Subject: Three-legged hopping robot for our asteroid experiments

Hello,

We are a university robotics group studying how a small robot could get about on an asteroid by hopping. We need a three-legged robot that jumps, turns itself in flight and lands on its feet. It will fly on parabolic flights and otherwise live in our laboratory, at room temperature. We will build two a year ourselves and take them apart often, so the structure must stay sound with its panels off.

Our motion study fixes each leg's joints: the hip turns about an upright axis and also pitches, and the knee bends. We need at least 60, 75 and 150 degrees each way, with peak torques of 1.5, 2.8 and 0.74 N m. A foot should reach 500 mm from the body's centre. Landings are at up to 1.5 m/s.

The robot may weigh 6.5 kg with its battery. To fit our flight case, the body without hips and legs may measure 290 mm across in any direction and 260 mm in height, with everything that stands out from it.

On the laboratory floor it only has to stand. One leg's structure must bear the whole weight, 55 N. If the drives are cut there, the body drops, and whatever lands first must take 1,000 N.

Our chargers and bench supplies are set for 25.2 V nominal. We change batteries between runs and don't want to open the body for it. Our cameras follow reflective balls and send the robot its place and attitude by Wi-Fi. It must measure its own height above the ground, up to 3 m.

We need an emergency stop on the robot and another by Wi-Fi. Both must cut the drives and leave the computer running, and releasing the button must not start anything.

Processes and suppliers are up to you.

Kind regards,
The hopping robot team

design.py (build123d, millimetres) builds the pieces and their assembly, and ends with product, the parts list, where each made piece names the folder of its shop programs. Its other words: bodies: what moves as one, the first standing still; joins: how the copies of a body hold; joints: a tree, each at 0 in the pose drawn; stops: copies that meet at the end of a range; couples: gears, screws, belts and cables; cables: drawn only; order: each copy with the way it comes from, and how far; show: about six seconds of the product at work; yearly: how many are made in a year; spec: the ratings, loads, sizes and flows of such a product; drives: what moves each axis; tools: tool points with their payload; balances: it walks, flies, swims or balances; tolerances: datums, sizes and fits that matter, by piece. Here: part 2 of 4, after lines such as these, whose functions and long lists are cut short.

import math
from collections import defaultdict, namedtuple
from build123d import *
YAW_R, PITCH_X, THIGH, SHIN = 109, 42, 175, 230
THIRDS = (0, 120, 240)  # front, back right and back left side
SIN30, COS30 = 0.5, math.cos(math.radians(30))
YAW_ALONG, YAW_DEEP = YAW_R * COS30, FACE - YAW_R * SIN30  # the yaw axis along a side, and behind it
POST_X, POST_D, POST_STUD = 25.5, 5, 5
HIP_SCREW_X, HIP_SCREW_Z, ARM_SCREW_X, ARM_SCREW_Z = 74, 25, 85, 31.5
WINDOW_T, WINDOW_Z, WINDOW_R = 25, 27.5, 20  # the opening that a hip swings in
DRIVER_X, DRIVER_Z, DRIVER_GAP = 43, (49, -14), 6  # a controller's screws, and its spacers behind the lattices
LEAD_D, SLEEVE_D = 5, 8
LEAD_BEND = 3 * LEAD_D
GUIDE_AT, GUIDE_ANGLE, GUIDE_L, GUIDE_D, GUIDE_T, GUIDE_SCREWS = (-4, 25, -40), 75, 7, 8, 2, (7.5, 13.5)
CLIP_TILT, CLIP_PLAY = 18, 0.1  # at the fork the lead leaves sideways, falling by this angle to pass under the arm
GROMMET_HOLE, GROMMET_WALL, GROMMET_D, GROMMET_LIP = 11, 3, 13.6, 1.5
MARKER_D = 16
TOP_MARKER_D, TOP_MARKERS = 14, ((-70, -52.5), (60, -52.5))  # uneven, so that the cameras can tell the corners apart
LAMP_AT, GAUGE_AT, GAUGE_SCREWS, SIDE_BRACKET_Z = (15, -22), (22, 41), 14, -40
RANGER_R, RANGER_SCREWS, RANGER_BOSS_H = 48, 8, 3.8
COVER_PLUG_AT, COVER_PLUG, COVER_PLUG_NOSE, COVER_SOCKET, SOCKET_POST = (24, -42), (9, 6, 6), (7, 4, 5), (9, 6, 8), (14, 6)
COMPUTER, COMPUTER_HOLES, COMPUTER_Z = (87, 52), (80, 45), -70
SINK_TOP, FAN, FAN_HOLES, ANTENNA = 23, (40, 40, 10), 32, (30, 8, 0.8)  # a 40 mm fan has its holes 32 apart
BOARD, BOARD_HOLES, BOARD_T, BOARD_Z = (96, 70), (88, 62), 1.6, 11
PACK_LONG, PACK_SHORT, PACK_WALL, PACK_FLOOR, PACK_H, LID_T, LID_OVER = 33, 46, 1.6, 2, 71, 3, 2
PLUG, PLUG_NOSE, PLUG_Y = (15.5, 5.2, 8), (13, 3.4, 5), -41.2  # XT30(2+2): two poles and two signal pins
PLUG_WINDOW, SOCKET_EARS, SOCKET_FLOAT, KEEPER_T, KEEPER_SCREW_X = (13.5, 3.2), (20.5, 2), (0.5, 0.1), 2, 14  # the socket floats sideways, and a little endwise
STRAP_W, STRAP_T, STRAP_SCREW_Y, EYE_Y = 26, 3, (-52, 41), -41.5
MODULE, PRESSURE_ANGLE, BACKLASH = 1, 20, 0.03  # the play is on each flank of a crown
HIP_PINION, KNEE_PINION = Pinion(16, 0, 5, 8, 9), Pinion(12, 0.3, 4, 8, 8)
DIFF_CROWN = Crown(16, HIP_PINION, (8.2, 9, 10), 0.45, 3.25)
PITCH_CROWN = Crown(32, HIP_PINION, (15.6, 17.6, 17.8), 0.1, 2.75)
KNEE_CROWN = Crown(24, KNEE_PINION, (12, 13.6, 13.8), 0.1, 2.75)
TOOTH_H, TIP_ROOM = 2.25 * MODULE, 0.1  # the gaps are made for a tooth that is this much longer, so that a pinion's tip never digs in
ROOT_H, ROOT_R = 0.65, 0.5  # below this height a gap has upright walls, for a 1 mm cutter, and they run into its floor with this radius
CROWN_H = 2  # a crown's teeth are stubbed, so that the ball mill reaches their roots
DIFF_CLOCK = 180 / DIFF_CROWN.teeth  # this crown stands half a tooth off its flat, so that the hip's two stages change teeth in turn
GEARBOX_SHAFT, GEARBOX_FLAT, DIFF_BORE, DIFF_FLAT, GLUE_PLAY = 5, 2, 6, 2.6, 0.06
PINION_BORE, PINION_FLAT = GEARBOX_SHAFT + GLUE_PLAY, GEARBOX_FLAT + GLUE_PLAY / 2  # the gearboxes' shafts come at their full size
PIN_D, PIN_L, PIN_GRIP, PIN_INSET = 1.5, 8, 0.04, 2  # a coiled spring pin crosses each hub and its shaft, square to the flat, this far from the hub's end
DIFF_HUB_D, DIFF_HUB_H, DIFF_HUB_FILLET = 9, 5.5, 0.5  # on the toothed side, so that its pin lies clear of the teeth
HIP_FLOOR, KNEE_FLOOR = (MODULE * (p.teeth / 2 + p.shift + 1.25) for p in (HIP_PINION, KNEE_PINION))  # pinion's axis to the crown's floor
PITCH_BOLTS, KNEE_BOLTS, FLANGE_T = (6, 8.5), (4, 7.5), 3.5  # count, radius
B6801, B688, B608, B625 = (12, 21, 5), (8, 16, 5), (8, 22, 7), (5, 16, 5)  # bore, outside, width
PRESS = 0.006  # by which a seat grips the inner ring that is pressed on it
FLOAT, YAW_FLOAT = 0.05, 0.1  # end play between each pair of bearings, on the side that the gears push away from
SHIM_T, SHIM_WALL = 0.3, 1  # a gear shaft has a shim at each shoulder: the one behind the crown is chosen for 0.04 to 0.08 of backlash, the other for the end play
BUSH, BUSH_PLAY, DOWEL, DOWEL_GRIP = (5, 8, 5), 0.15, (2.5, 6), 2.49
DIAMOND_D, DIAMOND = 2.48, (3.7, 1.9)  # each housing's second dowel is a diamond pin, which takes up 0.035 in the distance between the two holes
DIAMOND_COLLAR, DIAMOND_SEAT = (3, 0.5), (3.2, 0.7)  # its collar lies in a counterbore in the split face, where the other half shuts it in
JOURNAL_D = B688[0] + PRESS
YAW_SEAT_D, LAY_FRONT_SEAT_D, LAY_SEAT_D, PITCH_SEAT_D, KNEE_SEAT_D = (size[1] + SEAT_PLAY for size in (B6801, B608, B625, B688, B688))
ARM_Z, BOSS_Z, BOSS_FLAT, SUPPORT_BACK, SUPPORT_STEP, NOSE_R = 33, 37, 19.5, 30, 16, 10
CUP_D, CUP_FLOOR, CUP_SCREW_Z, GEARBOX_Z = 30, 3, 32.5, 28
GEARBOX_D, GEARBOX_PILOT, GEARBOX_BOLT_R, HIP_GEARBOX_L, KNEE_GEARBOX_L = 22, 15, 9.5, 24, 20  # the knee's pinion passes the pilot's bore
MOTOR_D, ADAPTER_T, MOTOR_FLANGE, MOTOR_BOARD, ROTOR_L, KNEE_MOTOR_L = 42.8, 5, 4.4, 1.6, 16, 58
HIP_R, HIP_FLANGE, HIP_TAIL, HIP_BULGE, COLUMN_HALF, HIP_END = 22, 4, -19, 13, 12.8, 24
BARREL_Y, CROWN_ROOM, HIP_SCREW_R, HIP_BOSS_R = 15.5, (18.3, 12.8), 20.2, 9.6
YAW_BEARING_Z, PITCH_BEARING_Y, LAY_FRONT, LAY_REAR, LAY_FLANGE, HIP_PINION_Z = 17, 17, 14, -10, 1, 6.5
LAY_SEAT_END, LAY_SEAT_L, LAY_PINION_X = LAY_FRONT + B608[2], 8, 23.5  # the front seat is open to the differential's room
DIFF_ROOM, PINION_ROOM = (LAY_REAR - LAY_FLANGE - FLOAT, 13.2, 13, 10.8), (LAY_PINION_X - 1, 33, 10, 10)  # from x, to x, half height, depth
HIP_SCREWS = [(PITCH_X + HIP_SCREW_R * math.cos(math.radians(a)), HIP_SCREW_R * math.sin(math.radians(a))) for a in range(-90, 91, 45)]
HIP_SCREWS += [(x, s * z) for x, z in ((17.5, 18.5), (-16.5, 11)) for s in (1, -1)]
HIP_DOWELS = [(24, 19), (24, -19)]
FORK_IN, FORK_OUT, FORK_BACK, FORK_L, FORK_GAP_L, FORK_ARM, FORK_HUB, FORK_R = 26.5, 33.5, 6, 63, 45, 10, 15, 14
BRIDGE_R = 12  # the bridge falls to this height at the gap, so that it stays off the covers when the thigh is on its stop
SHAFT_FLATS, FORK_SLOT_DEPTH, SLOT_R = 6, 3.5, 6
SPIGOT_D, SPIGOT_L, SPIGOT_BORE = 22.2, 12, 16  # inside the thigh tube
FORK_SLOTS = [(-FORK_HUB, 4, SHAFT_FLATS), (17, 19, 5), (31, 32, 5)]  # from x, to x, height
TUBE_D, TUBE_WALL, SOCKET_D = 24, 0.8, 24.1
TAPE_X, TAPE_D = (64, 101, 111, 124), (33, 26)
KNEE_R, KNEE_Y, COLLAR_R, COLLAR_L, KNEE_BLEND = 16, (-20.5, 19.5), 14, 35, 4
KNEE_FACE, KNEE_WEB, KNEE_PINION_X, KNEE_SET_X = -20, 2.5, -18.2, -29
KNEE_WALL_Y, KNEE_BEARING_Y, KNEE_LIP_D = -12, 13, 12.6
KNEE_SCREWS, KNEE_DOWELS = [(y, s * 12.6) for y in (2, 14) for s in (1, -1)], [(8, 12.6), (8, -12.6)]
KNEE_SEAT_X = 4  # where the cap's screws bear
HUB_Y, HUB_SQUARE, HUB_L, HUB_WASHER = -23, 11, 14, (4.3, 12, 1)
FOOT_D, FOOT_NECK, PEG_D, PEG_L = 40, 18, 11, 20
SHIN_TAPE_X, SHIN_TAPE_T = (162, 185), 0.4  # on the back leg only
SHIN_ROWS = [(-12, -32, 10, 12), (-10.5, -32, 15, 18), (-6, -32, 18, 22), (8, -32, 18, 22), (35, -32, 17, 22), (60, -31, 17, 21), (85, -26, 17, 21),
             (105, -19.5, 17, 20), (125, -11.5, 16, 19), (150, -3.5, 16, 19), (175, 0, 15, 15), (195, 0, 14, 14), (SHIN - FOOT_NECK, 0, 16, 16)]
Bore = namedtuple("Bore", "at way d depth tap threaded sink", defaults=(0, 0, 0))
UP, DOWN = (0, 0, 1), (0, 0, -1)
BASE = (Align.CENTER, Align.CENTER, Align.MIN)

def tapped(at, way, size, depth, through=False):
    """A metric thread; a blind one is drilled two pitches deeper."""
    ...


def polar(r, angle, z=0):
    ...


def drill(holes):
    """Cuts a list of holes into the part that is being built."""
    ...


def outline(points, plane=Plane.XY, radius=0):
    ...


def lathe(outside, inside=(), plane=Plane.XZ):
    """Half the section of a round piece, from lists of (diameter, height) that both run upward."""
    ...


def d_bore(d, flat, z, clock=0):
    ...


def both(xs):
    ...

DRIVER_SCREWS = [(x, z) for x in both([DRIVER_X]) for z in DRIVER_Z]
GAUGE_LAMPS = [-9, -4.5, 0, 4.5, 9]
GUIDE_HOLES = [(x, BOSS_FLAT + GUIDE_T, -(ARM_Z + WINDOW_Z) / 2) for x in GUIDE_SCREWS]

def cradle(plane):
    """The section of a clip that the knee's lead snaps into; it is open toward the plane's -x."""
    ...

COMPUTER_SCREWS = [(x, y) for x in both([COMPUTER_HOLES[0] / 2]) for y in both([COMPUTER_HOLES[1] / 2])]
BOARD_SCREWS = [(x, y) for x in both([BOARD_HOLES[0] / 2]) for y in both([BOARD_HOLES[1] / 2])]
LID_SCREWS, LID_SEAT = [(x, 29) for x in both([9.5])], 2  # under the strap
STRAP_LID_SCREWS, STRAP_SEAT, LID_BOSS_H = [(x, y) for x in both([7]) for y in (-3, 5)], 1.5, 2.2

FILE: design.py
def make_strap():
    """The band across the lid, with its finger grip; its two lugs hold the pack down in the well."""
    front, rear = -PACK_SHORT - LID_OVER, PACK_LONG + LID_OVER
    with BuildPart() as strap:
        with BuildSketch():
            with Locations((0, (front + rear) / 2)):
                RectangleRounded(STRAP_W, rear - front, 2)
            for y in STRAP_SCREW_Y:
                SlotCenterPoint((0, y * 0.9), (0, y), 9)
        extrude(amount=STRAP_T)
        with BuildSketch():
            with Locations([(0, y) for y in STRAP_SCREW_Y]):
                Circle(3.6)
        extrude(amount=-LID_T)
        with BuildSketch(Plane.XY.offset(STRAP_T)):
            with Locations((0, -16)):
                SlotOverall(40, 23, rotation=90)
                SlotOverall(34, 17, rotation=90, mode=Mode.SUBTRACT)
            with Locations((0, 2)):
                Rectangle(STRAP_W, 24, mode=Mode.SUBTRACT)
        extrude(amount=2)
        with BuildSketch():  # this slot keeps the eye from turning
            with Locations((0, EYE_Y)):
                SlotOverall(12, 7)
        extrude(amount=STRAP_T, mode=Mode.SUBTRACT)
        drill([Bore((0, y, STRAP_T), DOWN, 3.4, STRAP_T + LID_T) for y in STRAP_SCREW_Y] + [Bore((x, y, STRAP_T), DOWN, 2.4, STRAP_T) for x, y in STRAP_LID_SCREWS])
        drill([Bore((x, y, STRAP_T), DOWN, 4.8, STRAP_T - STRAP_SEAT) for x, y in STRAP_LID_SCREWS] + [Bore((x, y, 0), UP, 4.8, 1.2) for x, y in LID_SCREWS])
    return strap.part


def make_power_board():
    with BuildPart() as board:
        with BuildSketch():
            RectangleRounded(*BOARD, 3)
            with Locations(BOARD_SCREWS):
                Circle(2.7 / 2, mode=Mode.SUBTRACT)
        extrude(amount=BOARD_T)
    return board.part


# ================================================================ gears
def tooth_angle(pinion, r):
    """Half the angle that a pinion's tooth takes up at this radius."""
    alpha = math.radians(PRESSURE_ANGLE)
    local = math.acos(min(1, MODULE * pinion.teeth / 2 * math.cos(alpha) / r))
    return (math.pi / 2 + 2 * pinion.shift * math.tan(alpha)) / pinion.teeth + math.tan(alpha) - alpha - math.tan(local) + local


def tip_radius(pinion):
    return MODULE * (pinion.teeth / 2 + 1 + pinion.shift)


def pinion_blank(p):
    tip = 2 * tip_radius(p)
    return [(tip, 0), (tip, p.width), (p.hub_d + 1, p.width), (p.hub_d, p.width + 0.5), (p.hub_d, p.length)]


def pin_hole(d, z, clock=0):
    """The hole for a spring pin, across a hub or a shaft of this diameter."""
    return Bore(polar(d / 2, clock, z), polar(-1, clock), PIN_D, d)


def pinion_pin(p):
    return pin_hole(p.hub_d, p.length - PIN_INSET)


def pinion(p):
    tip, root = tip_radius(p), tip_radius(p) - TOOTH_H
    base = max(MODULE * p.teeth / 2 * math.cos(math.radians(PRESSURE_ANGLE)), root + 0.1)
    with BuildPart() as gear:
        with BuildSketch():
            with BuildLine():
                for i in range(p.teeth):
                    def flank(r, side, tooth=i):
                        return polar(r, 360 * tooth / p.teeth + side * math.degrees(tooth_angle(p, max(r, base))))[:2]
                    for side in (-1, 1):
                        Line(flank(root, side), flank(base, side))
                        ThreePointArc(flank(base, side), flank((base + tip) / 2, side), flank(tip, side))
                    RadiusArc(flank(tip, -1), flank(tip, 1), -tip)
                    RadiusArc(flank(root, 1), flank(root, -1, i + 1), -root)
            make_face()
        extrude(amount=p.width)
        revolve(lathe(pinion_blank(p)[2:]), Axis.Z)
        extrude(d_bore(PINION_BORE, PINION_FLAT, 0), p.length, mode=Mode.SUBTRACT)
        drill([Bore((0, 0, p.length), DOWN, 3.9, 1, sink=PINION_BORE + 0.6), pinion_pin(p)])
    return gear.part


def make_hip_pinion():
    return pinion(HIP_PINION)


def make_knee_pinion():
    return pinion(KNEE_PINION)


def gap_angle(crown, r, height):
    """Half the angle of the gap that the rolling pinion needs in a crown gear, at radius r and this height above the floor."""
    p = crown.pinion
    below = tip_radius(p) + 0.25 * MODULE - height
    reach = math.sqrt((tip_radius(p) + TIP_ROOM) ** 2 - below ** 2)
    across = [reach * k / 100 for k in range(-100, 101)]
    return max(math.asin(u / r) - (math.atan2(u, below) - tooth_angle(p, math.hypot(u, below))) * p.teeth / crown.teeth for u in across) + BACKLASH / r


def gap_width(crown, x, height):
    """Half the width of the gap that lies along +x."""
    width = 0
    for _ in range(4):
        width = x * math.tan(gap_angle(crown, math.hypot(x, width), height))
    return width


def gap_sections(crown, count=5):
    """Sections through the conjugate flank of that gap: x, and (half width, height) from the root's wall upward."""
    def spaced(first, last):
        return [first + (last - first) * k / (count - 1) for k in range(count)]

    return [(x, [(gap_width(crown, x, z), z) for z in spaced(ROOT_H, CROWN_H + 0.05)]) for x in spaced(crown.radii[0] - 0.2, crown.radii[2] + 0.05)]


def gap_outline(x, flank):
    other = [(-w, z) for w, z in flank]
    with BuildSketch(Plane.YZ.offset(x)) as section:
        with BuildLine():
            Polyline(other[0], (other[0][0], 0), (flank[0][0], 0), flank[0])
            Spline(flank)
            Line(flank[-1], other[-1])
            Spline(other[::-1])
        make_face()
        fillet(section.vertices().group_by(Axis.Y)[0], ROOT_R)
    return section.sketch


def crown_blank(crown):
    inner, middle, outer = crown.radii
    return [(2 * outer - 0.6, -crown.web), (2 * outer, 0.3 - crown.web), (2 * outer, CROWN_H - crown.rim_drop), (2 * middle, CROWN_H)]


def crown_gear(crown, bore):
    """A face gear: its floor lies on z = 0 and its teeth stand up round the rim."""
    with BuildPart() as gear:
        blank = crown_blank(crown)
        revolve(lathe(blank, [(bore, blank[0][1]), (bore, 0), (2 * crown.radii[0], 0), (2 * crown.radii[0], CROWN_H)]), Axis.Z)
        gap = loft([gap_outline(*section) for section in gap_sections(crown)], mode=Mode.PRIVATE)
        with PolarLocations(0, crown.teeth):
            add(gap, mode=Mode.SUBTRACT)
    return gear.part


def bolt_circle(bolts, z):
    return [polar(bolts[1], 360 * (i + 0.5) / bolts[0], z) for i in range(bolts[0])]


def crown_screw_holes(crown, bolts):
    return [Bore(at, UP, 2.2, crown.web, sink=4.5) for at in bolt_circle(bolts, -crown.web)]


SHAFT_D, DIFF_PILOT, DIFF_MOUTH = 10, 5, DIFF_BORE + 0.6
DIFF_HUB = [(DIFF_HUB_D, 0), (DIFF_HUB_D, DIFF_HUB_H - 0.3), (DIFF_HUB_D - 0.6, DIFF_HUB_H)]
DIFF_PIN = pin_hole(DIFF_HUB_D, DIFF_HUB_H - PIN_INSET, DIFF_CLOCK)


def make_differential_crown():
    with BuildPart() as gear:
        add(crown_gear(DIFF_CROWN, DIFF_PILOT))
        revolve(lathe(DIFF_HUB), Axis.Z)
        fillet([e for e in gear.edges().filter_by(GeomType.CIRCLE) if abs(e.radius - DIFF_HUB_D / 2) < 0.01 and abs(e.center().Z) < 0.01], DIFF_HUB_FILLET)
        extrude(d_bore(DIFF_BORE, DIFF_FLAT, DIFF_HUB_H, DIFF_CLOCK), -DIFF_HUB_H - DIFF_CROWN.web, mode=Mode.SUBTRACT)
        drill([Bore((0, 0, -DIFF_CROWN.web), UP, DIFF_PILOT, 1, sink=DIFF_MOUTH), DIFF_PIN])
    return gear.part


def make_pitch_crown():
    with BuildPart() as gear:
        add(crown_gear(PITCH_CROWN, SHAFT_D))
        drill(crown_screw_holes(PITCH_CROWN, PITCH_BOLTS))
    return gear.part


def make_knee_crown():
    with BuildPart() as gear:
        add(crown_gear(KNEE_CROWN, SHAFT_D))
        drill(crown_screw_holes(KNEE_CROWN, KNEE_BOLTS))
    return gear.part


def flats(distance, z0, z1, sides=(0,)):
    """Cuts flats, square to +x or to the other ways named, into the shaft that is being built."""
    with Locations([Rot(0, 0, a) * Pos(distance, 0, z0) for a in sides]):
        Box(4, 12, z1 - z0, align=(Align.MIN, Align.CENTER, Align.MIN), mode=Mode.SUBTRACT)


LAY_RUN_OUT = 1  # the pinion's flat ends in this radius, and a cone leads from there to the front journal
LAY_NECK, LAY_END = LAY_PINION_X - LAY_RUN_OUT, LAY_PINION_X + HIP_PINION.length
LAY_SHOULDER, LAY_COLLAR, LAY_COLLAR_D = LAY_REAR + SHIM_T, (HIP_FLOOR + DIFF_CROWN.web, LAY_FRONT - SHIM_T), 10
LAYSHAFT = [(B625[0] - 0.6, LAY_REAR - B625[2]), (B625[0] + PRESS, LAY_REAR - B625[2] + 0.3), (B625[0] + PRESS, LAY_SHOULDER), (DIFF_BORE - GLUE_PLAY, LAY_SHOULDER), (DIFF_BORE - GLUE_PLAY, LAY_COLLAR[0]),
            (LAY_COLLAR_D, LAY_COLLAR[0]), (LAY_COLLAR_D, LAY_COLLAR[1]), (JOURNAL_D, LAY_COLLAR[1]), (JOURNAL_D, LAY_SEAT_END - 0.3), (B608[0] - 0.6, LAY_SEAT_END),
            (GEARBOX_SHAFT, LAY_NECK), (GEARBOX_SHAFT, LAY_END - 0.3), (GEARBOX_SHAFT - 0.6, LAY_END)]
LAY_CROWN_FLAT, LAY_PINION_FLAT = (DIFF_FLAT - GLUE_PLAY / 2, LAY_SHOULDER, LAY_COLLAR[0]), (GEARBOX_FLAT, LAY_NECK, LAY_END)
LAY_PIN_HOLES = [pin_hole(DIFF_BORE, HIP_FLOOR - DIFF_HUB_H + PIN_INSET), pin_hole(GEARBOX_SHAFT, LAY_END - PIN_INSET)]


def make_layshaft():
    """The crown lies against the back of its collar, and the front bearing is pressed up to the collar's face. The pinion's hub points outward, so that its pin crosses the shaft beyond the load."""
    with BuildPart() as shaft:
        revolve(lathe(LAYSHAFT), Axis.Z)
        flats(*LAY_CROWN_FLAT)
        with BuildSketch(Plane.XZ):
            with Locations((GEARBOX_FLAT, LAY_NECK)):
                RectangleRounded(GEARBOX_SHAFT, 2 * HIP_PINION.length, LAY_RUN_OUT, align=(Align.MIN, Align.MIN))
        extrude(amount=GEARBOX_SHAFT, both=True, mode=Mode.SUBTRACT)
        drill(LAY_PIN_HOLES)
    return shaft.part


PITCH_END, SHAFT_BODY, END_D = FORK_IN + FORK_SLOT_DEPTH, SHAFT_D - 0.03, B688[0] - 0.04
PITCH_SHOULDER, PITCH_JOURNAL = PITCH_BEARING_Y - SHIM_T, PITCH_BEARING_Y + B688[2] + 0.5
PITCH_SHAFT = [(END_D - 0.6, -PITCH_END), (END_D, 0.3 - PITCH_END), (END_D, -PITCH_JOURNAL - 0.5), (JOURNAL_D, -PITCH_JOURNAL), (JOURNAL_D, -PITCH_SHOULDER), (SHAFT_BODY, -PITCH_SHOULDER),
               (SHAFT_BODY, HIP_FLOOR - FLANGE_T), (23, HIP_FLOOR - FLANGE_T), (23, HIP_FLOOR), (SHAFT_BODY, HIP_FLOOR), (SHAFT_BODY, PITCH_SHOULDER - 0.2), (SHAFT_BODY - 0.4, PITCH_SHOULDER),
               (JOURNAL_D, PITCH_SHOULDER), (JOURNAL_D, PITCH_JOURNAL), (END_D, PITCH_JOURNAL + 0.5), (END_D, PITCH_END - 0.3), (END_D - 0.6, PITCH_END)]
PITCH_END_HOLES = [tapped((0, 0, s * PITCH_END), (0, 0, -s), 4, 8) for s in (1, -1)]
PITCH_FLANGE_HOLES = [tapped(at, DOWN, 2, FLANGE_T, True) for at in bolt_circle(PITCH_BOLTS, HIP_FLOOR)]
FLAT_R = SHAFT_FLATS / 2 - 0.02
PITCH_FLATS = [(FLAT_R, FORK_IN - 0.5, PITCH_END), (FLAT_R, -PITCH_END, 0.5 - FORK_IN)]


def make_pitch_shaft():
    with BuildPart() as shaft:
        revolve(lathe(PITCH_SHAFT), Axis.Z)
        for flat in PITCH_FLATS:
            flats(*flat, sides=(90, 270))
        drill(PITCH_END_HOLES + PITCH_FLANGE_HOLES)
    return shaft.part


BEARING_FLANGE = 1.1
KNEE_FLANGE_Y = KNEE_WALL_Y + BEARING_FLANGE
KNEE_SHOULDERS = (KNEE_FLANGE_Y + SHIM_T, KNEE_BEARING_Y - SHIM_T)
HUB_NOSE, KNEE_END = KNEE_FLANGE_Y - B688[2], KNEE_BEARING_Y + B688[2]
KNEE_TIP = HUB_Y - HUB_L + 0.5
KNEE_SHAFT = [(END_D - 0.6, KNEE_TIP), (END_D, KNEE_TIP + 0.3), (END_D, HUB_NOSE + 0.2), (JOURNAL_D, HUB_NOSE + 0.7), (JOURNAL_D, KNEE_SHOULDERS[0]), (SHAFT_BODY - 0.4, KNEE_SHOULDERS[0]),
              (SHAFT_BODY, KNEE_SHOULDERS[0] + 0.2), (SHAFT_BODY, -KNEE_FLOOR), (19.4, -KNEE_FLOOR), (19.4, FLANGE_T - KNEE_FLOOR), (SHAFT_BODY, FLANGE_T - KNEE_FLOOR), (SHAFT_BODY, KNEE_SHOULDERS[1]),
              (JOURNAL_D, KNEE_SHOULDERS[1]), (JOURNAL_D, KNEE_END - 0.6), (B688[0] - 0.6, KNEE_END - 0.3)]
KNEE_END_HOLES = [tapped((0, 0, KNEE_END - 0.3), DOWN, 3, 6.5), tapped((0, 0, KNEE_TIP), UP, 4, 9)]
KNEE_FLANGE_HOLES = [tapped(at, UP, 2, FLANGE_T, True) for at in bolt_circle(KNEE_BOLTS, -KNEE_FLOOR)]
KNEE_FLATS = [(FLAT_R, KNEE_TIP, HUB_NOSE + 0.3)]


def make_knee_shaft():
    with BuildPart() as shaft:
        revolve(lathe(KNEE_SHAFT), Axis.Z)
        flats(*KNEE_FLATS[0], sides=(90, 270))
        drill(KNEE_END_HOLES + KNEE_FLANGE_HOLES)
    return shaft.part


# ================================================================ hip
def on_side(t, n, s=1):
    """A point of the hip support's plan: t along the body's side, away from the corner, and n out through that side."""
    return (n * SIN30 - t * COS30, s * (t * SIN30 + n * COS30))


def side_way(s):
    return (-SIN30, -s * COS30, 0)


SUPPORT_SIDE_HOLES = [tapped((*on_side(YAW_ALONG - x, n, s), z), side_way(s), 3, depth) for s in (1, -1)
                      for x, n, zs, depth in ((HIP_SCREW_X, YAW_DEEP, HIP_SCREW_Z, 7), (ARM_SCREW_X, BOSS_FLAT, ARM_SCREW_Z, 4.8)) for z in both([zs])]
SUPPORT_SIDE_HOLES += [Bore((*on_side(0, BOSS_FLAT, s), z), side_way(s), 2.7, 5) for s in (1, -1) for z in both([CUP_SCREW_Z])]
SUPPORT_SIDE_HOLES += [tapped((*on_side(-x, BOSS_FLAT), z), side_way(1), 2, 3.8) for x, _, z in GUIDE_HOLES]
SUPPORT_POST_HOLES = [tapped((POST_X, 0, s * ARM_Z), (0, 0, -s), 3, ARM_Z - WINDOW_Z, True) for s in (1, -1)]


def behind_hip(section):
    """What a section (t, z) fills when it is run along one side, round the back of the yaw axis and along the other side."""
    with BuildPart() as swept:
        for s in (1, -1):
            start = Plane((0, 0, 0), x_dir=(*on_side(1, 0, s), 0), z_dir=side_way(s))
            face = (start * section).faces()[0]
            extrude(face, 70, dir=-Vector(side_way(s)))
        revolve(face, Axis((0, 0, 0), DOWN), 60)
        extrude(outline([(0, 0), on_side(0, 70), on_side(0, 70, -1)]), section.bounding_box().max.Y, both=True)
    return swept.part


def make_hip_support():
    """The fixed corner block: two arms for the gearmotors, and a hollow that the hip swings in."""
    with BuildSketch() as hollow:
        Rectangle(WINDOW_T, 2 * WINDOW_Z, align=(Align.MIN, Align.CENTER))
        fillet(hollow.vertices().group_by(Axis.X)[-1], WINDOW_R)
    bevel = outline([(0, -ARM_Z), (23, -ARM_Z), (SUPPORT_BACK + 1, -20), (SUPPORT_BACK + 1, 20), (23, ARM_Z), (0, ARM_Z)])
    with BuildPart() as support:
        with BuildSketch() as plan:
            half = [(SUPPORT_STEP, BOSS_FLAT), (SUPPORT_STEP, YAW_DEEP), (SUPPORT_BACK, YAW_DEEP)]
            Polygon((2 * BOSS_FLAT, 0), *[on_side(*p) for p in half], (-SUPPORT_BACK / COS30, 0), *[on_side(*p, -1) for p in half[::-1]], align=None)
            corners = plan.vertices().sort_by(Axis.X)
            fillet(corners[-1], NOSE_R)
            fillet(corners[0], SUPPORT_BACK)
            fillet([v for v in plan.vertices() if math.dist((v.X, abs(v.Y)), on_side(SUPPORT_STEP, BOSS_FLAT)) < 0.1], 3)
            for s in (1, -1):  # flutes between the ribs of the back
                SlotCenterPoint(on_side(SUPPORT_BACK + 4, 10.5, s), on_side(SUPPORT_BACK + 4, 14, s), 13, mode=Mode.SUBTRACT)
            with Locations((-SUPPORT_BACK - 17.5, 0)):
                Circle(20, mode=Mode.SUBTRACT)
        extrude(amount=ARM_Z, both=True)
        add(behind_hip(bevel), mode=Mode.INTERSECT)
        with BuildSketch() as boss:
            RegularPolygon(BOSS_FLAT, 6, major_radius=False, rotation=30)
            fillet(boss.vertices(), 5)
        extrude(amount=BOSS_Z, both=True)
        add(behind_hip(hollow.sketch), mode=Mode.SUBTRACT)
        drill([Bore((0, 0, s * BOSS_Z), (0, 0, -s), CUP_D, BOSS_Z, sink=CUP_D + 1) for s in (1, -1)] + SUPPORT_SIDE_HOLES + SUPPORT_POST_HOLES)
    return support.part


CUP_SHOULDER, CUP_BOTTOM = YAW_BEARING_Z + B6801[2] + YAW_FLOAT / 2, GEARBOX_Z - CUP_FLOOR
CUP = [(B6801[0] - 0.6, YAW_BEARING_Z), (B6801[0] + PRESS, YAW_BEARING_Z + 0.3), (B6801[0] + PRESS, CUP_SHOULDER), (14.4, CUP_SHOULDER), (14.4, CUP_BOTTOM), (CUP_D - 1, CUP_BOTTOM),
       (CUP_D - 0.03, CUP_BOTTOM + 0.5), (CUP_D - 0.03, BOSS_Z), (34, BOSS_Z), (34, BOSS_Z + 1.5)]
BUSH_SEAT_D = BUSH[1] + BUSH_PLAY  # the bush is slid along the gearbox's shaft into retaining compound, and sets in line with it
CUP_BUSH_SEAT = [(BUSH_SEAT_D + 0.6, YAW_BEARING_Z), (BUSH_SEAT_D, YAW_BEARING_Z + 0.3), (BUSH_SEAT_D, YAW_BEARING_Z + BUSH[2]), (7, YAW_BEARING_Z + BUSH[2])]

CUP_INSIDE = [(7, GEARBOX_Z - 1.7), (GEARBOX_PILOT + 0.05, GEARBOX_Z - 1.7), (GEARBOX_PILOT + 0.05, GEARBOX_Z), (GEARBOX_D + 0.4, GEARBOX_Z),
              (GEARBOX_D + 0.4, BOSS_Z + 1), (GEARBOX_D + 1.4, BOSS_Z + 1.5)]
CUP_FACE_HOLES = [Bore(polar(GEARBOX_BOLT_R, a, CUP_BOTTOM), UP, 2.2, CUP_FLOOR) for a in THIRDS]
CUP_SIDE_HOLES = [tapped(polar(CUP_D / 2, a, CUP_SCREW_Z), polar(-1, a), 2.5, 4.2, True) for a in (60, -60)]


def make_gearbox_cup():
    """Carries a hip gearmotor on its floor, a yaw bearing on its spigot, and in the spigot a bush that takes the pinion's side load"""
    with BuildPart() as cup:
        revolve(lathe(CUP, CUP_BUSH_SEAT + CUP_INSIDE), Axis.Z)
        drill(CUP_FACE_HOLES + CUP_SIDE_HOLES)
    return cup.part


HIP_CASE_HOLES = [tapped((x, 0, z), (0, 1, 0), 2, 5 if x >= PITCH_X else HIP_FLANGE, x < PITCH_X) for x, z in HIP_SCREWS]
HIP_PIN_SEATS = [Bore((x, 0, z), (0, 1, 0), *DIAMOND_SEAT) for x, z in HIP_DOWELS[1:]]
HIP_COVER_HOLES = [Bore((x, 0, z), (0, -1, 0), 2.2, HIP_FLANGE) for x, z in HIP_SCREWS]
YAW_SHOULDER_D, PITCH_LIP_D, PITCH_RELIEF_D, COVER_ROOM = 19, 13, 17, (11, 8)


def hip_half(s):
    """One half of the swivelling housing, split at y = 0. s = 1 holds the pitch crown, s = -1 is the cover."""
    way, about = (0, s, 0), Plane((PITCH_X, 0, 0), x_dir=(1, 0, 0), z_dir=(0, 0, s))
    pitch_axis = Axis((PITCH_X, 0, 0), way)
    with BuildSketch(Plane.XZ) as flange:
        Polygon((HIP_TAIL, -14), (-14.5, -HIP_R), (PITCH_X, -HIP_R), (PITCH_X, HIP_R), (-14.5, HIP_R), (HIP_TAIL, 14), align=None)
        fillet([v for v in flange.vertices() if v.X < 0], 3)
        with Locations((PITCH_X, 0)):
            Circle(HIP_R)
    with BuildPart() as bulge:
        side = [(-14, 15), (14, 15), (20, 12), (38, 12)]
        extrude(outline(side[::-1] + [(x, -z) for x, z in side], Plane.XZ, 3), HIP_BULGE, dir=way)
        fillet(bulge.edges().group_by(Axis.Y)[-1 if s > 0 else 0], 2.5)
    with BuildPart() as half:
        extrude(flange.sketch, HIP_FLANGE, dir=way)
        add(bulge.part)
        Cylinder(COLUMN_HALF, 2 * HIP_R, arc_size=180, align=(Align.CENTER, Align.MIN, Align.CENTER), rotation=(0, 0, 90 - 90 * s))
        nose = [(HIP_R, 0), (HIP_R, BARREL_Y), (15, BARREL_Y), (15, 17), (HIP_BOSS_R, 17)] if s > 0 else [(17.6, 0), (17.6, HIP_FLANGE), (HIP_BOSS_R, 22)]
        with BuildSketch(about) as section:
            Polygon((0, 0), *nose, (HIP_BOSS_R, HIP_END), (0, HIP_END), align=None)
            fillet([v for v in section.vertices() if (round(v.X, 1), round(v.Y, 1)) in ((HIP_R, BARREL_Y), (HIP_BOSS_R, HIP_END))], 1.5)
        revolve(axis=pitch_axis)
        # the rooms for the gears
        for x0, x1, z, depth in (DIFF_ROOM, PINION_ROOM):
            extrude(outline([(x0, -z), (x1, -z), (x1, z), (x0, z)], Plane.XZ, 2.5), depth, dir=way, mode=Mode.SUBTRACT)
        room, seat = CROWN_ROOM if s > 0 else COVER_ROOM, PITCH_BEARING_Y + B688[2] + FLOAT * (s < 0)
        bore = [(2 * room[0], 0), (2 * room[0], room[1]), (PITCH_RELIEF_D, room[1]), (PITCH_RELIEF_D, PITCH_BEARING_Y - 2), (PITCH_SEAT_D, PITCH_BEARING_Y - 1.5), (PITCH_SEAT_D, seat), (PITCH_LIP_D, seat), (PITCH_LIP_D, HIP_END)]
        revolve(lathe(bore, plane=about), pitch_axis, mode=Mode.SUBTRACT)
        drill([Bore((0, 0, -HIP_R), UP, YAW_SHOULDER_D, 2 * HIP_R)])
        drill([Bore((0, 0, u * HIP_R), (0, 0, -u), YAW_SEAT_D, HIP_R - YAW_BEARING_Z, sink=YAW_SEAT_D + 0.8) for u in (1, -1)])
        drill([Bore((HIP_TAIL, 0, 0), (1, 0, 0), LAY_SEAT_D, LAY_PINION_X - HIP_TAIL)])
        drill([Bore((LAY_SEAT_END - LAY_SEAT_L, 0, 0), (1, 0, 0), LAY_FRONT_SEAT_D, LAY_SEAT_L)])
        drill((HIP_CASE_HOLES if s > 0 else HIP_COVER_HOLES) + [Bore((x, 0, z), way, DOWEL_GRIP if s > 0 else DOWEL[0], HIP_FLANGE) for x, z in HIP_DOWELS])
        if s > 0:
            drill(HIP_PIN_SEATS)
    return half.part


def make_hip_case():
    return hip_half(1)


def make_hip_cover():
    return hip_half(-1)


# ================================================================ thigh
SLOT_Y = FORK_IN + FORK_SLOT_DEPTH - SLOT_R
SPIGOT_SCREW_X, SPIGOT_WAYS = FORK_L + SPIGOT_L / 2, [(0, 1, 0), UP, (0, -1, 0), DOWN]


def round_spigot(d):
    """The places of the tube's four screws on this diameter, each with the way in."""
    return [((SPIGOT_SCREW_X, y * d / 2, z * d / 2), (0, -y, -z)) for _, y, z in SPIGOT_WAYS]


FORK_HOLES = [Bore((0, s * FORK_OUT, 0), (0, -s, 0), 4.3, 4, sink=9) for s in (1, -1)] + [tapped(*p, 3, (SPIGOT_D - SPIGOT_BORE) / 2 + 0.2, True) for p in round_spigot(SPIGOT_D)]


def make_fork():
    """Two slotted arms that rise into a round collar, with a spigot for the thigh tube."""
    arm, hub, shoulder = FORK_ARM / 2, FORK_HUB / 2, polar(FORK_R, 55)[:2]
    with BuildPart() as fork:
        with BuildSketch():
            with BuildLine():
                Polyline((FORK_L, 0), (0, 0), (0, FORK_OUT), (32.5, FORK_OUT))
                TangentArc((32.5, FORK_OUT), (FORK_L, FORK_R + 0.5), tangent=(1, 0))
                Line((FORK_L, FORK_R + 0.5), (FORK_L, 0))
            make_face()
            mirror(about=Plane.XZ)
            with Locations((FORK_GAP_L - 50, 0)):
                RectangleRounded(100, 2 * FORK_IN, 16, mode=Mode.SUBTRACT)
        extrude(amount=FORK_R + 1, both=True)
        with BuildSketch(Plane.YZ.offset(-hub)):
            with BuildLine():
                CenterArc((0, 0), FORK_R, 55, 35)
                TangentArc(shoulder, (FORK_IN - 0.5, arm), tangent=polar(1, -35)[:2])
                Polyline((FORK_IN - 0.5, arm), (FORK_OUT + 1, arm), (FORK_OUT + 1, 0), (0, 0), (0, FORK_R))
            make_face()
            mirror(about=Plane.YZ)
            mirror(about=Plane.XZ)
        extrude(amount=FORK_L + hub, mode=Mode.INTERSECT)
        slope = [(-hub, BRIDGE_R), (FORK_GAP_L, BRIDGE_R), (FORK_L, FORK_R + 0.5)]
        extrude(outline(slope[::-1] + [(x, -z) for x, z in slope], Plane.XZ), FORK_OUT + 1, both=True, mode=Mode.INTERSECT)
        for y in (FORK_OUT, -FORK_IN):
            with BuildSketch(Plane.XZ.offset(-y)) as eye:
                Polygon((-FORK_BACK, -hub), (6, -hub), (16, -arm), (16, arm), (6, hub), (-FORK_BACK, hub), align=None)
                fillet(eye.vertices().group_by(Axis.X)[0], 4.5)
                fillet([v for v in eye.vertices() if abs(v.X - 6) < 0.1], 10)
            extrude(amount=FORK_OUT - FORK_IN)
        for x0, x1, height in FORK_SLOTS:  # the first takes the flats of the pitch shaft
            with BuildSketch():
                with Locations([((x0 + x1) / 2, y) for y in both([SLOT_Y])]):
                    SlotCenterToCenter(x1 - x0, 2 * SLOT_R)
            extrude(amount=height / 2, both=True, mode=Mode.SUBTRACT)
        end = FORK_L + SPIGOT_L
        revolve(outline([(FORK_L, 0), (FORK_L, SPIGOT_D / 2), (end - 0.5, SPIGOT_D / 2), (end, SPIGOT_D / 2 - 0.5), (end, 0)]), Axis.X)
        drill([Bore((end, 0, 0), (-1, 0, 0), SPIGOT_BORE, end - FORK_GAP_L - GROMMET_WALL)])
        drill([Bore((FORK_GAP_L, 0, 0), (1, 0, 0), GROMMET_HOLE, GROMMET_WALL)] + FORK_HOLES)
    return fork.part


CLIP_WAY = Vector(0, 1, 0).rotate(Axis.X, -CLIP_TILT)
CLIP_PLANE = Plane(Vector(FORK_GAP_L - GROMMET_LIP - LEAD_BEND, 0, 0) + LEAD_BEND * CLIP_WAY, x_dir=CLIP_WAY.rotate(Axis.X, 90), z_dir=CLIP_WAY)  # its normal is the way that the lead leaves


def make_fork_clip():
    """Holds the knee's lead beside the fork, out of the gap that closes between thigh and body. Its tongue is bonded into the arm's last pocket"""
    x0, x1, height = FORK_SLOTS[-1]
    with BuildPart() as clip:
        with BuildSketch():
            with Locations(((x0 + x1) / 2, SLOT_Y)):
                SlotCenterToCenter(x1 - x0, 2 * (SLOT_R - CLIP_PLAY))
            split(bisect_by=Plane.XZ.offset(3 - SLOT_Y), keep=Keep.BOTTOM)
        extrude(amount=height / 2 - CLIP_PLAY, both=True)
        with BuildSketch(CLIP_PLANE.offset(GUIDE_L)):  # the neck
            with Locations((LEAD_D / 2 + 0.3, 0)):
                Rectangle(LEAD_D, LEAD_D, align=(Align.MIN, Align.CENTER))
        extrude(amount=-GUIDE_L / 2)
        extrude(cradle(CLIP_PLANE), GUIDE_L)
    return clip.part


TUBE_X = (FORK_L, THIGH + KNEE_FACE)
TUBE_HOLES = [Bore(*p, 3.1, 2) for p in round_spigot(TUBE_D)] + [Bore((THIGH + KNEE_SET_X, 0, -TUBE_D / 2), UP, 2.1, 2)]


def make_thigh_tube():
    with BuildPart() as tube:
        with BuildSketch(Plane.YZ.offset(TUBE_X[0])):
            Circle(TUBE_D / 2)
            Circle(TUBE_D / 2 - TUBE_WALL, mode=Mode.SUBTRACT)
        extrude(amount=TUBE_X[1] - TUBE_X[0])
        drill(TUBE_HOLES)
    return tube.part


# ================================================================ knee and shin
# the room inside the barrel as (radius, y)
KNEE_SEAT_R = KNEE_SEAT_D / 2
KNEE_ROOM = [(KNEE_SEAT_R, KNEE_Y[0]), (KNEE_SEAT_R, KNEE_WALL_Y), (14.6, KNEE_WALL_Y), (14.6, -3), (10.2, -3), (10.2, 11.5), (KNEE_SEAT_R, 11.5), (KNEE_SEAT_R, KNEE_END + FLOAT),
             (KNEE_LIP_D / 2, KNEE_END + FLOAT), (KNEE_LIP_D / 2, KNEE_Y[1])]
KNEE_ROOM_R, KNEE_PINION_ROOM = 2.1, 15.6
GEARBOX_BOLTS = [(GEARBOX_BOLT_R * math.cos(math.radians(a)), GEARBOX_BOLT_R * math.sin(math.radians(a))) for a in (180, 60, 300)]
KNEE_HOUSING_HOLES = [tapped((0, y, z), (-1, 0, 0), 2, 4.8) for y, z in KNEE_SCREWS] + [Bore((KNEE_FACE + KNEE_WEB, y, z), (-1, 0, 0), 2.2, KNEE_WEB) for y, z in GEARBOX_BOLTS]
KNEE_HEAD_ROOMS = [Bore((0, y, z), (-1, 0, 0), 4.3, -KNEE_FACE - KNEE_WEB) for y, z in GEARBOX_BOLTS]
KNEE_SET_HOLES = [tapped((KNEE_SET_X, 0, -COLLAR_R), UP, 2, 2.5, True)]  # this screw clocks the bonded tube
KNEE_PIN_SEATS = [Bore((0, y, z), (-1, 0, 0), *DIAMOND_SEAT) for y, z in KNEE_DOWELS[1:]]
KNEE_CAP_HOLES = [Bore((0, y, z), (1, 0, 0), 2.2, KNEE_SEAT_X) for y, z in KNEE_SCREWS]
KNEE_CAP_SEATS = [(y, z, math.copysign(KNEE_R + 2, z)) for y, z in KNEE_SCREWS]
KNEE_DOWEL_DEPTH, KNEE_SEAT_W = 3.8, 4.6


def knee_half(s):
    """Half of the knee's barrel, split at x = 0. s = -1 has the collar for the thigh, s = 1 is the cap."""
    with BuildSketch() as room:
        Polygon((0, KNEE_Y[0]), *KNEE_ROOM, (0, KNEE_Y[1]), align=None)
        fillet([v for v in room.vertices() if v.X > 14 or (v.X > 10 and v.Y > 0)], KNEE_ROOM_R)
    with BuildPart() as half:
        with BuildSketch():
            side = [(0, KNEE_Y[0]), (KNEE_R - 4, KNEE_Y[0]), (KNEE_R, KNEE_Y[0] + 3), (KNEE_R, KNEE_Y[1] - 1), (KNEE_R - 1, KNEE_Y[1]), (0, KNEE_Y[1])]
            Polygon(*[(-s * r, y) for r, y in side], align=None)
        revolve(axis=Axis.Y)
        if s < 0:
            with BuildSketch(Plane.YZ):
                Circle(COLLAR_R)
            extrude(amount=-COLLAR_L)
            fillet([e for e in half.edges() if e.geom_type not in (GeomType.CIRCLE, GeomType.LINE)], KNEE_BLEND)
        split(bisect_by=Plane.YZ, keep=Keep.TOP if s > 0 else Keep.BOTTOM)
        revolve(room.sketch, Axis.Y, mode=Mode.SUBTRACT)
        if s < 0:
            drill([Bore((-COLLAR_L, 0, 0), (1, 0, 0), SOCKET_D, COLLAR_L + KNEE_FACE, sink=SOCKET_D + 0.8), Bore((0, 0, 0), (-1, 0, 0), KNEE_PINION_ROOM, -KNEE_FACE - KNEE_WEB)])
            drill([Bore((KNEE_FACE, 0, 0), (1, 0, 0), GEARBOX_PILOT + 0.05, KNEE_WEB)] + KNEE_HEAD_ROOMS)
            drill(KNEE_HOUSING_HOLES + KNEE_SET_HOLES + KNEE_PIN_SEATS)
        else:
            with BuildSketch(Plane.YZ.offset(KNEE_SEAT_X)):
                for y, z0, z1 in KNEE_CAP_SEATS:
                    SlotCenterPoint((y, (z0 + z1) / 2), (y, z0), KNEE_SEAT_W)
            extrude(amount=KNEE_R, mode=Mode.SUBTRACT)
            drill(KNEE_CAP_HOLES)
        drill([Bore((0, y, z), (s, 0, 0), DOWEL_GRIP if s < 0 else DOWEL[0], KNEE_DOWEL_DEPTH) for y, z in KNEE_DOWELS])
    return half.part


def make_knee_housing():
    return knee_half(-1)


def make_knee_cap():
    return knee_half(1)


WASHER = [(10.4, 0), (10.4, 2.2), (9.8, 2.5)]
WASHER_HOLES = [Bore((0, 0, WASHER[-1][1]), DOWN, 3.2, WASHER[-1][1], sink=6.7)]


def make_knee_washer():
    with BuildPart() as washer:
        revolve(lathe(WASHER), Axis.Z)
        drill(WASHER_HOLES)
    return washer.part


HUB_COLLAR = [(15, 0), (15, HUB_NOSE - HUB_Y - 0.6), (10.4, HUB_NOSE - HUB_Y - 0.6), (10.4, HUB_NOSE - HUB_Y)]


def make_shin_hub():
    """A square that is bonded into the shin, and a collar that bears on the knee's bearing; the shin's screw clamps it from end to end."""
    with BuildPart() as hub:
        revolve(lathe(HUB_COLLAR), Axis.Z)
        with BuildSketch():
            RectangleRounded(HUB_SQUARE, HUB_SQUARE, 1)
        extrude(amount=-HUB_L)
        with BuildSketch():
            Circle(B688[0] / 2)
            Rectangle(B688[0], SHAFT_FLATS, mode=Mode.INTERSECT)
        extrude(amount=HUB_L, both=True, mode=Mode.SUBTRACT)
    return hub.part


def shin_section(x, y, thick, wide):
    """A full oval at the knee, a circle at the foot."""
    power = 2 + 1.2 * max(0, min(1, (195 - x) / 150))
    with BuildSketch(Plane.YZ.offset(x)) as section:
        with BuildLine():
            ring = [(math.cos(math.radians(a)), math.sin(math.radians(a))) for a in range(0, 360, 15)]
            size = [(abs(c) ** power + abs(s) ** power) ** (-1 / power) for c, s in ring]
            Spline([(y + c * k * thick / 2, s * k * wide / 2) for (c, s), k in zip(ring, size)], periodic=True)
        make_face()
    return section.sketch


def shin_rows():
    """SHIN_ROWS, with more rows on smooth curves between them."""
    rows, out = SHIN_ROWS, []
    rates = [[(v - u) / (b[0] - a[0]) for u, v in zip(a, b)] for a, b in zip(rows, rows[1:])]
    slopes = [rates[0], *([2 * p * q / (p + q) if p * q > 0 else 0 for p, q in zip(a, b)] for a, b in zip(rates, rates[1:])), rates[-1]]
    for a, b, da, db in zip(rows, rows[1:], slopes, slopes[1:]):
        h, count = b[0] - a[0], 3 if b[0] < 10 else 2
        for t in (k / count for k in range(count)):
            out.append([(1 + 2 * t) * (1 - t) ** 2 * u + t * (1 - t) ** 2 * h * p + t * t * (3 - 2 * t) * v + t * t * (t - 1) * h * q for u, v, p, q in zip(a, b, da, db)])
    return out + [rows[-1]]


def make_shin():
    """An S that brings the foot back into the thigh's plane."""
    with BuildPart() as shin:
        loft([shin_section(*row) for row in shin_rows()])
        with BuildSketch(Plane.YZ.offset(SHIN - FOOT_NECK)):
            Circle(PEG_D / 2 - 0.05)
        extrude(amount=PEG_L - 0.5)
        chamfer(shin.edges().group_by(Axis.X)[-1], 1)
        with BuildSketch(Plane.XZ.offset(-HUB_Y - 2)):
            RectangleRounded(HUB_SQUARE + 0.2, HUB_SQUARE + 0.2, 0.8)
        extrude(amount=HUB_L + 2, mode=Mode.SUBTRACT)
        drill([Bore((0, HUB_Y, 0), (0, 1, 0), 15.6, 2), Bore((0, HUB_Y - HUB_L, 0), (0, -1, 0), HUB_WASHER[1] + 0.6, 6)])
    return shin.part


def make_foot():
    with BuildPart() as foot:
        Sphere(FOOT_D / 2)
        split(bisect_by=Plane.XY.offset(FOOT_NECK), keep=Keep.BOTTOM)
        drill([Bore((0, 0, FOOT_NECK), DOWN, PEG_D, PEG_L, sink=PEG_D + 1)])
    return foot.part


# ================================================================ bought parts
def make_screw(kind, d, length):
    """ISO 4762 cap, ISO 7380 button, ISO 10642 countersunk, ISO 7045 pan, ISO 4026 set and pan-head tapping screws."""
    head = {"ISO4762": {2: (3.8, 2), 2.5: (4.5, 2.5)}, "ISO7380": {3: (5.7, 1.65), 4: (7.6, 2.2)}, "ISO7045": {2: (4, 1.6)},
            "TAPPING": {2.2: (4.2, 1.8), 2.9: (5.5, 2.4)}}.get(kind, {}).get(d)
    tip = [(0.2 * d, -length), (d, 0.8 * d - length)] if kind == "TAPPING" else [(0.76 * d, -length), (d, 0.12 * d - length)]
    if kind == "ISO4026":
        side = [(d, 0)]
    elif kind == "ISO10642":
        side = [(d, -0.62 * d), (2.24 * d, 0)]
    else:
        wide, high = head
        crown = {"ISO4762": [(1, 0.9), (0.9, 1)], "ISO7380": [(1, 0.15), (0.91, 0.4), (0.7, 0.75), (0.42, 1)]}.get(kind, [(1, 0.45), (0.85, 0.78), (0.62, 1)])
        side = [(d, 0), (wide, 0), *[(u * wide, v * high) for u, v in crown]]
    with BuildPart() as screw:
        revolve(lathe(tip + side), Axis.Z)
        with BuildSketch(Plane.XY.offset(side[-1][1])):
            if kind in ("TAPPING", "ISO7045"):
                Rectangle(d, 0.22 * d)
                Rectangle(0.22 * d, d)
            else:
                RegularPolygon({"ISO4762": 0.38, "ISO4026": 0.25}.get(kind, 0.31) * d, 6, major_radius=False)
        extrude(amount=-0.38 * d, mode=Mode.SUBTRACT)
    return screw.part


def make_round(outside, inside=()):
    with BuildPart() as piece:
        revolve(lathe(outside, inside), Axis.Z)
    return piece.part


def make_inner_ring(size):
    bore, outside, width = size
    d = bore + 0.32 * (outside - bore)
    return make_round([(d, 0), (d, width)], [(bore, 0), (bore, width)])


def make_outer_ring(size, flange=0):
    bore, outside, width = size
    d = bore + 0.38 * (outside - bore)
    foot = [(outside + 2, 0), (outside + 2, flange), (outside, flange)] if flange else [(outside, 0)]
    return make_round([*foot, (outside, width)], [(d, 0), (d, width)])


def make_gearbox(length, adapter):
    """A 22 mm planetary gearbox's case with its ring gear; its face lies on z = 0 and its shaft points down."""
    rear = [(MOTOR_D, length), (MOTOR_D, length + ADAPTER_T)] if adapter else []
    end = length + ADAPTER_T * adapter
    with BuildPart() as case:
        revolve(lathe([(GEARBOX_PILOT, -1.5), (GEARBOX_PILOT, 0), (GEARBOX_D, 0), (GEARBOX_D, length), *rear], [(GEARBOX_SHAFT + 0.06, -1.5), (GEARBOX_SHAFT + 0.06, 8), (18, 8), (18, end)]), Axis.Z)
        drill([Bore(polar(GEARBOX_BOLT_R, a), UP, 2, 5) for a in THIRDS])
    return case.part


def make_planet_carrier(reach, seat):
    """The gearbox's output: carrier, three planets and a 5 mm shaft, with a flat and a cross hole for a pinion of this length."""
    with BuildPart() as carrier:
        revolve(lathe([(GEARBOX_SHAFT - 0.6, -reach), (GEARBOX_SHAFT, 0.3 - reach), (GEARBOX_SHAFT, 8.05), (16, 8.05), (16, 12)]), Axis.Z)
        with Locations([polar(5.25, a, 12) for a in THIRDS]):
            Cylinder(3.6, 5, align=BASE)
        flats(GEARBOX_FLAT, -reach, seat - reach)
        drill([pin_hole(GEARBOX_SHAFT, seat - PIN_INSET - reach)])
    return carrier.part


SUN_D, MOTOR_Z = 3.1, HIP_GEARBOX_L + ADAPTER_T
MOTOR_BOARD_Z = MOTOR_Z + MOTOR_FLANGE
ROTOR_Z = MOTOR_BOARD_Z + MOTOR_BOARD + 1
MOTOR_PLUG = (-27, 0, MOTOR_BOARD_Z + MOTOR_BOARD + 6)


def make_hip_stator():
    top = ROTOR_Z + ROTOR_L - 3
    return make_round([(MOTOR_D, MOTOR_Z), (MOTOR_D, MOTOR_BOARD_Z), (12, MOTOR_BOARD_Z), (12, ROTOR_Z + 1), (35, ROTOR_Z + 1), (35, top)], [(4.06, MOTOR_Z), (4.06, top)])


def make_hip_motor_board():
    """The board of the Hall sensors and the encoder, with its tab and connector."""
    with BuildPart() as board:
        with BuildSketch(Plane.XY.offset(MOTOR_BOARD_Z)):
            Circle(MOTOR_D / 2 + 0.1)
            Rectangle(31, 24, align=(Align.MAX, Align.CENTER))
            Circle(6, mode=Mode.SUBTRACT)
        extrude(amount=MOTOR_BOARD)
        with Locations(MOTOR_PLUG):
            Box(6, 20, 6, align=(Align.CENTER, Align.CENTER, Align.MAX))
    return board.part


def make_hip_rotor():
    top = ROTOR_Z + ROTOR_L
    return make_round([(SUN_D, 12.3), (SUN_D, 18), (4, 18), (4, top - 2), (35.8, top - 2), (35.8, ROTOR_Z), (MOTOR_D, ROTOR_Z), (MOTOR_D, top - 0.6), (MOTOR_D - 1.2, top), (4, top), (4, top + 0.6)])


def make_knee_stator():
    z0, z1 = KNEE_GEARBOX_L, KNEE_GEARBOX_L + KNEE_MOTOR_L
    return make_round([(GEARBOX_D, z0), (GEARBOX_D, z1)], [(4.06, z0), (4.06, z0 + 5), (11.6, z0 + 5), (11.6, z1 - 9), (4.06, z1 - 9), (4.06, z1 - 3), (0, z1 - 3), (0, z1)])


def make_knee_rotor():
    z0, z1 = KNEE_GEARBOX_L + 5.05, KNEE_GEARBOX_L + KNEE_MOTOR_L - 9.05
    return make_round([(SUN_D, 12.3), (SUN_D, 18), (4, 18), (4, z0), (11, z0), (11, z1), (4, z1), (4, z1 + 5)])


DRIVER_MID, DRIVER_SIZE = 27, (92, 90)
KNEE_SOCKET, LEAD_PLUG, LEAD_PLUG_NOSE = (-10, -16, -5.3), (13, 6.4, 7), (11, 5, 5)  # the first is its mouth on the controller
KNEE_SOCKET_PLANE = Plane(KNEE_SOCKET, x_dir=(1, 0, 0), z_dir=(0, -1, 0))


def keyed(plane, nose, more=0):
    """The section of a plug's nose: one corner is cut off."""
    x, y = (size / 2 + more for size in nose[:2])
    return outline([(-x, -y), (x, -y), (x, y - 1.5), (x - 1.5, y), (-x, y)], plane)


def make_plug(grip, nose):
    with BuildPart() as plug:
        Box(*grip, align=BASE)
        extrude(keyed(Plane.XY, nose, 0.01), -nose[2])
    return plug.part


def make_cover_socket():
    """Its mouth lies on z = 0, in a flange that bears on the post."""
    with BuildPart() as half:
        with Locations((0, 0, -COVER_SOCKET[2])):
            Box(*COVER_SOCKET, align=BASE)
        with Locations((0, 0, -1)):
            Box(COVER_SOCKET[0] + 2, COVER_SOCKET[1] + 2, 1, align=BASE)
        extrude(keyed(Plane.XY, COVER_PLUG_NOSE), -COVER_PLUG_NOSE[2] - 0.2, mode=Mode.SUBTRACT)
    return half.part


def make_controller():
    """A three-axis controller: board, three power modules, two rows of sockets and four threaded spacers; parts stand along -z."""
    with BuildPart() as unit:
        with Locations((0, DRIVER_MID, -BOARD_T)):
            Box(*DRIVER_SIZE, BOARD_T, align=BASE)
        with Locations([(x, DRIVER_MID, -10) for x in (-26, 0, 26)]):
            Box(22, 54, 10 - BOARD_T, align=BASE)
        with Locations([(x, y, -9) for x in (-28, -10, 10, 28) for y in (-12, 66)]):
            Box(14, 8, 9 - BOARD_T, align=BASE)
        extrude(keyed(KNEE_SOCKET_PLANE, LEAD_PLUG_NOSE), -LEAD_PLUG_NOSE[2] - 0.2, mode=Mode.SUBTRACT)
        with Locations(DRIVER_SCREWS):
            Cylinder(2.2, DRIVER_GAP, align=BASE)
        drill([Bore((x, y, 0), UP, 2, DRIVER_GAP) for x, y in DRIVER_SCREWS])
    return unit.part


FAN_SCREWS = [(x, y) for x in both([FAN_HOLES / 2]) for y in both([FAN_HOLES / 2])]
SINK_HOLES = [tapped((x, y, SINK_TOP), DOWN, 3, 6) for x, y in FAN_SCREWS]


def make_computer():
    """A graphics-processor module under its heat sink, on a compact carrier board."""
    with BuildPart() as unit:
        Box(*COMPUTER, BOARD_T, align=BASE)
        Box(66, 40, 9, align=BASE)
        with Locations((0, 0, 9)):
            with GridLocations(4.5, 0, 13, 1):
                Box(1.5, 40, SINK_TOP - 9, align=BASE)
        with Locations(FAN_SCREWS):
            Cylinder(3, SINK_TOP, align=BASE)
        with Locations([(x, y) for x in both([38.5]) for y in (-9, 9)]):
            Box(10, 14, 12, align=BASE)
        drill([Bore((x, y, 0), UP, 2.7, BOARD_T) for x, y in COMPUTER_SCREWS] + SINK_HOLES)
    return unit.part


def make_fan():
    """It blows down through the heat sink; the air comes and goes through the honeycomb."""
    with BuildPart() as fan:
        with BuildSketch():
            RectangleRounded(*FAN[:2], 3)
            Circle(FAN[0] / 2 - 1, mode=Mode.SUBTRACT)
            Circle(FAN[0] / 4)
            with Locations(FAN_SCREWS):
                Circle(3.4 / 2, mode=Mode.SUBTRACT)
        extrude(amount=FAN[2])
        for angle in (0, 90):  # the spokes that carry the motor
            Box(FAN[0] - 1, 2, 1.5, align=BASE, rotation=(0, 0, angle))
        with Locations([Rot(0, 0, 360 * k / 7) * Pos(FAN[0] / 3, 0, 5.8) * Rot(35, 0, 0) for k in range(7)]):
            Box(9, 8, 0.8)
    return fan.part


def make_range_sensor():
    with BuildPart() as unit:
        Box(13, 22, BOARD_T, align=BASE)
        with Locations((0, 0, -2)):
            Box(2.5, 5, 2, align=BASE)
        with Locations((-4, 0, BOARD_T)):
            Box(5, 8, 2.2, align=BASE)
        drill([Bore((0, y, 0), UP, 2.4, BOARD_T) for y in both([RANGER_SCREWS])])
    return unit.part


def make_gauge():
    """Five lamps on a small board with two threaded holes."""
    with BuildPart() as unit:
        with Locations((0, 0, -4)):
            Box(2 * GAUGE_SCREWS + 5, 7, 4, align=BASE)
        with Locations([(x, 0) for x in GAUGE_LAMPS]):
            Cylinder(1.5, 3, align=BASE)
        drill([Bore((x, 0, 0), DOWN, 2, 4) for x in both([GAUGE_SCREWS])])
    return unit.part


def make_lamp():
    with BuildPart() as lamp:
        revolve(lathe([(3.8, 0), (3.8, 1), (3, 1), (3, 3.7), (2.2, 4.8), (0.3, 5.2)]), Axis.Z)
        with Locations((0, 0, -2)):
            Box(3, 0.5, 4)
    return lamp.part


def make_marker():
    with BuildPart() as marker:
        revolve(lathe([(9, 0), (9, 0.8), (5, 2)]), Axis.Z)
        with Locations((0, 0, MARKER_D / 2 + 0.4)):
            Sphere(MARKER_D / 2)
    return marker.part


def make_top_marker():
    with BuildPart() as marker:
        with Locations((0, 0, 2)):
            Sphere(TOP_MARKER_D / 2, arc_size1=0, align=BASE)
        Cylinder(TOP_MARKER_D / 2, 2, align=BASE)
    return marker.part


def make_ring(bore, outside, width):
    return make_round([(outside, 0), (outside, width)], [(bore, 0), (bore, width)])


def make_insert(size, length):
    return make_round([(size + 1, -length), (size + 1, 0)], [(size, -length), (size, 0)])


def make_shim(bore):
    return make_ring(bore + 0.1, bore + 2 * SHIM_WALL, SHIM_T)


def make_spring_pin():
    """Rolled from spring strip; it is drawn as it sits, sprung into its hole."""
    d, end = PIN_D + PIN_GRIP, PIN_L / 2
    return make_round([(d - 0.2, -end), (d, 0.5 - end), (d, end - 0.5), (d - 0.2, end)], [(d / 2, -end), (d / 2, end)])


def make_diamond_pin():
    """Its shank is pressed in up to the collar. The head bears on two narrow lands, toward +x and -x."""
    (d, length), (long, short), (collar_d, collar_t) = DOWEL, DIAMOND, DIAMOND_COLLAR
    shank = length / 2 - DIAMOND_SEAT[1]
    neck = shank + collar_t
    with BuildPart() as pin:
        revolve(lathe([(2, 0), (d, 0.25), (d, shank), (collar_d, shank), (collar_d, neck), (DIAMOND_D, neck), (DIAMOND_D, length - 0.25), (2, length)]), Axis.Z)
        with BuildSketch(Plane.XY.offset(neck)):
            Circle(d)
            Polygon((long / 2, 0), (0, short / 2), (-long / 2, 0), (0, -short / 2), align=None, mode=Mode.SUBTRACT)
        extrude(amount=length - neck, mode=Mode.SUBTRACT)
    return pin.part


def make_eye_screw():
    with BuildPart() as eye:
        with Locations((0, 0, 5.4)):
            Torus(4.2, 1.1, rotation=(90, 0, 0))
        revolve(lathe([(2.3, -8), (3, -7.6), (3, 0), (6, 0), (6, 1), (3, 2)]), Axis.Z)
    return eye.part


def make_battery_plug():
    with BuildPart() as plug:
        Box(*PLUG, align=BASE)
        with Locations((0, 0, -PLUG_NOSE[2])):
            Box(*PLUG_NOSE, align=BASE)
        chamfer(plug.edges().group_by(Axis.Z)[0], 1)
    return plug.part


def make_battery_socket():
    with BuildPart() as half:
        with Locations((0, 0, -PLUG[2])):
            Box(*PLUG, align=BASE)
            Box(SOCKET_EARS[0], PLUG[1], SOCKET_EARS[1], align=BASE)
        with Locations((0, 0, -PLUG_NOSE[2] - 0.2)):
            Box(*(size + 0.2 for size in PLUG_NOSE), align=BASE, mode=Mode.SUBTRACT)
        chamfer(half.faces().sort_by(Axis.Z)[-1].inner_wires()[0].edges(), 0.5)
    return half.part


def make_thigh_tape():
    """Tape over foam, wound round the tube and the heads of its screws. It is the soft stop of the pitch on the rails, and of the folding shin."""
    (x0, x1, x2, x3), (thick, thin), bore, heads = TAPE_X, TAPE_D, TUBE_D + 0.1, SPIGOT_SCREW_X + 3.5
    with BuildPart() as tape:
        with BuildSketch(Plane.XZ) as section:
            add(lathe([(thick - 3, x0), (thick, x0 + 5), (thick, x1), (thin + 1, x2), (thin, x3)], [(bore + 3.6, x0), (bore + 3.6, heads), (bore, heads + 2), (bore, x3)], Plane.XY))
            fillet([v for v in section.vertices() if v.X > thin / 2 and v.Y in (x0 + 5, x1, x2)], 6)
        revolve(axis=Axis.Z)
    return tape.part


def make_shin_tape():
    """A band by which the back leg is told from the others."""
    rows = shin_rows()

    def section(x, more):
        a, b = next((a, b) for a, b in zip(rows, rows[1:]) if b[0] > x)
        _, y, thick, wide = (u + (v - u) * (x - a[0]) / (b[0] - a[0]) for u, v in zip(a, b))
        return shin_section(x, y, thick + 2 * more, wide + 2 * more)

    first, last = SHIN_TAPE_X
    with BuildPart() as tape:
        for more, mode in ((SHIN_TAPE_T, Mode.ADD), (0.05, Mode.SUBTRACT)):
            loft([section(x, more) for x in (first, (first + last) / 2, last)], mode=mode)
    return tape.part


def make_block(size):
    with BuildPart() as block:
        Box(*size, align=BASE)
    return block.part
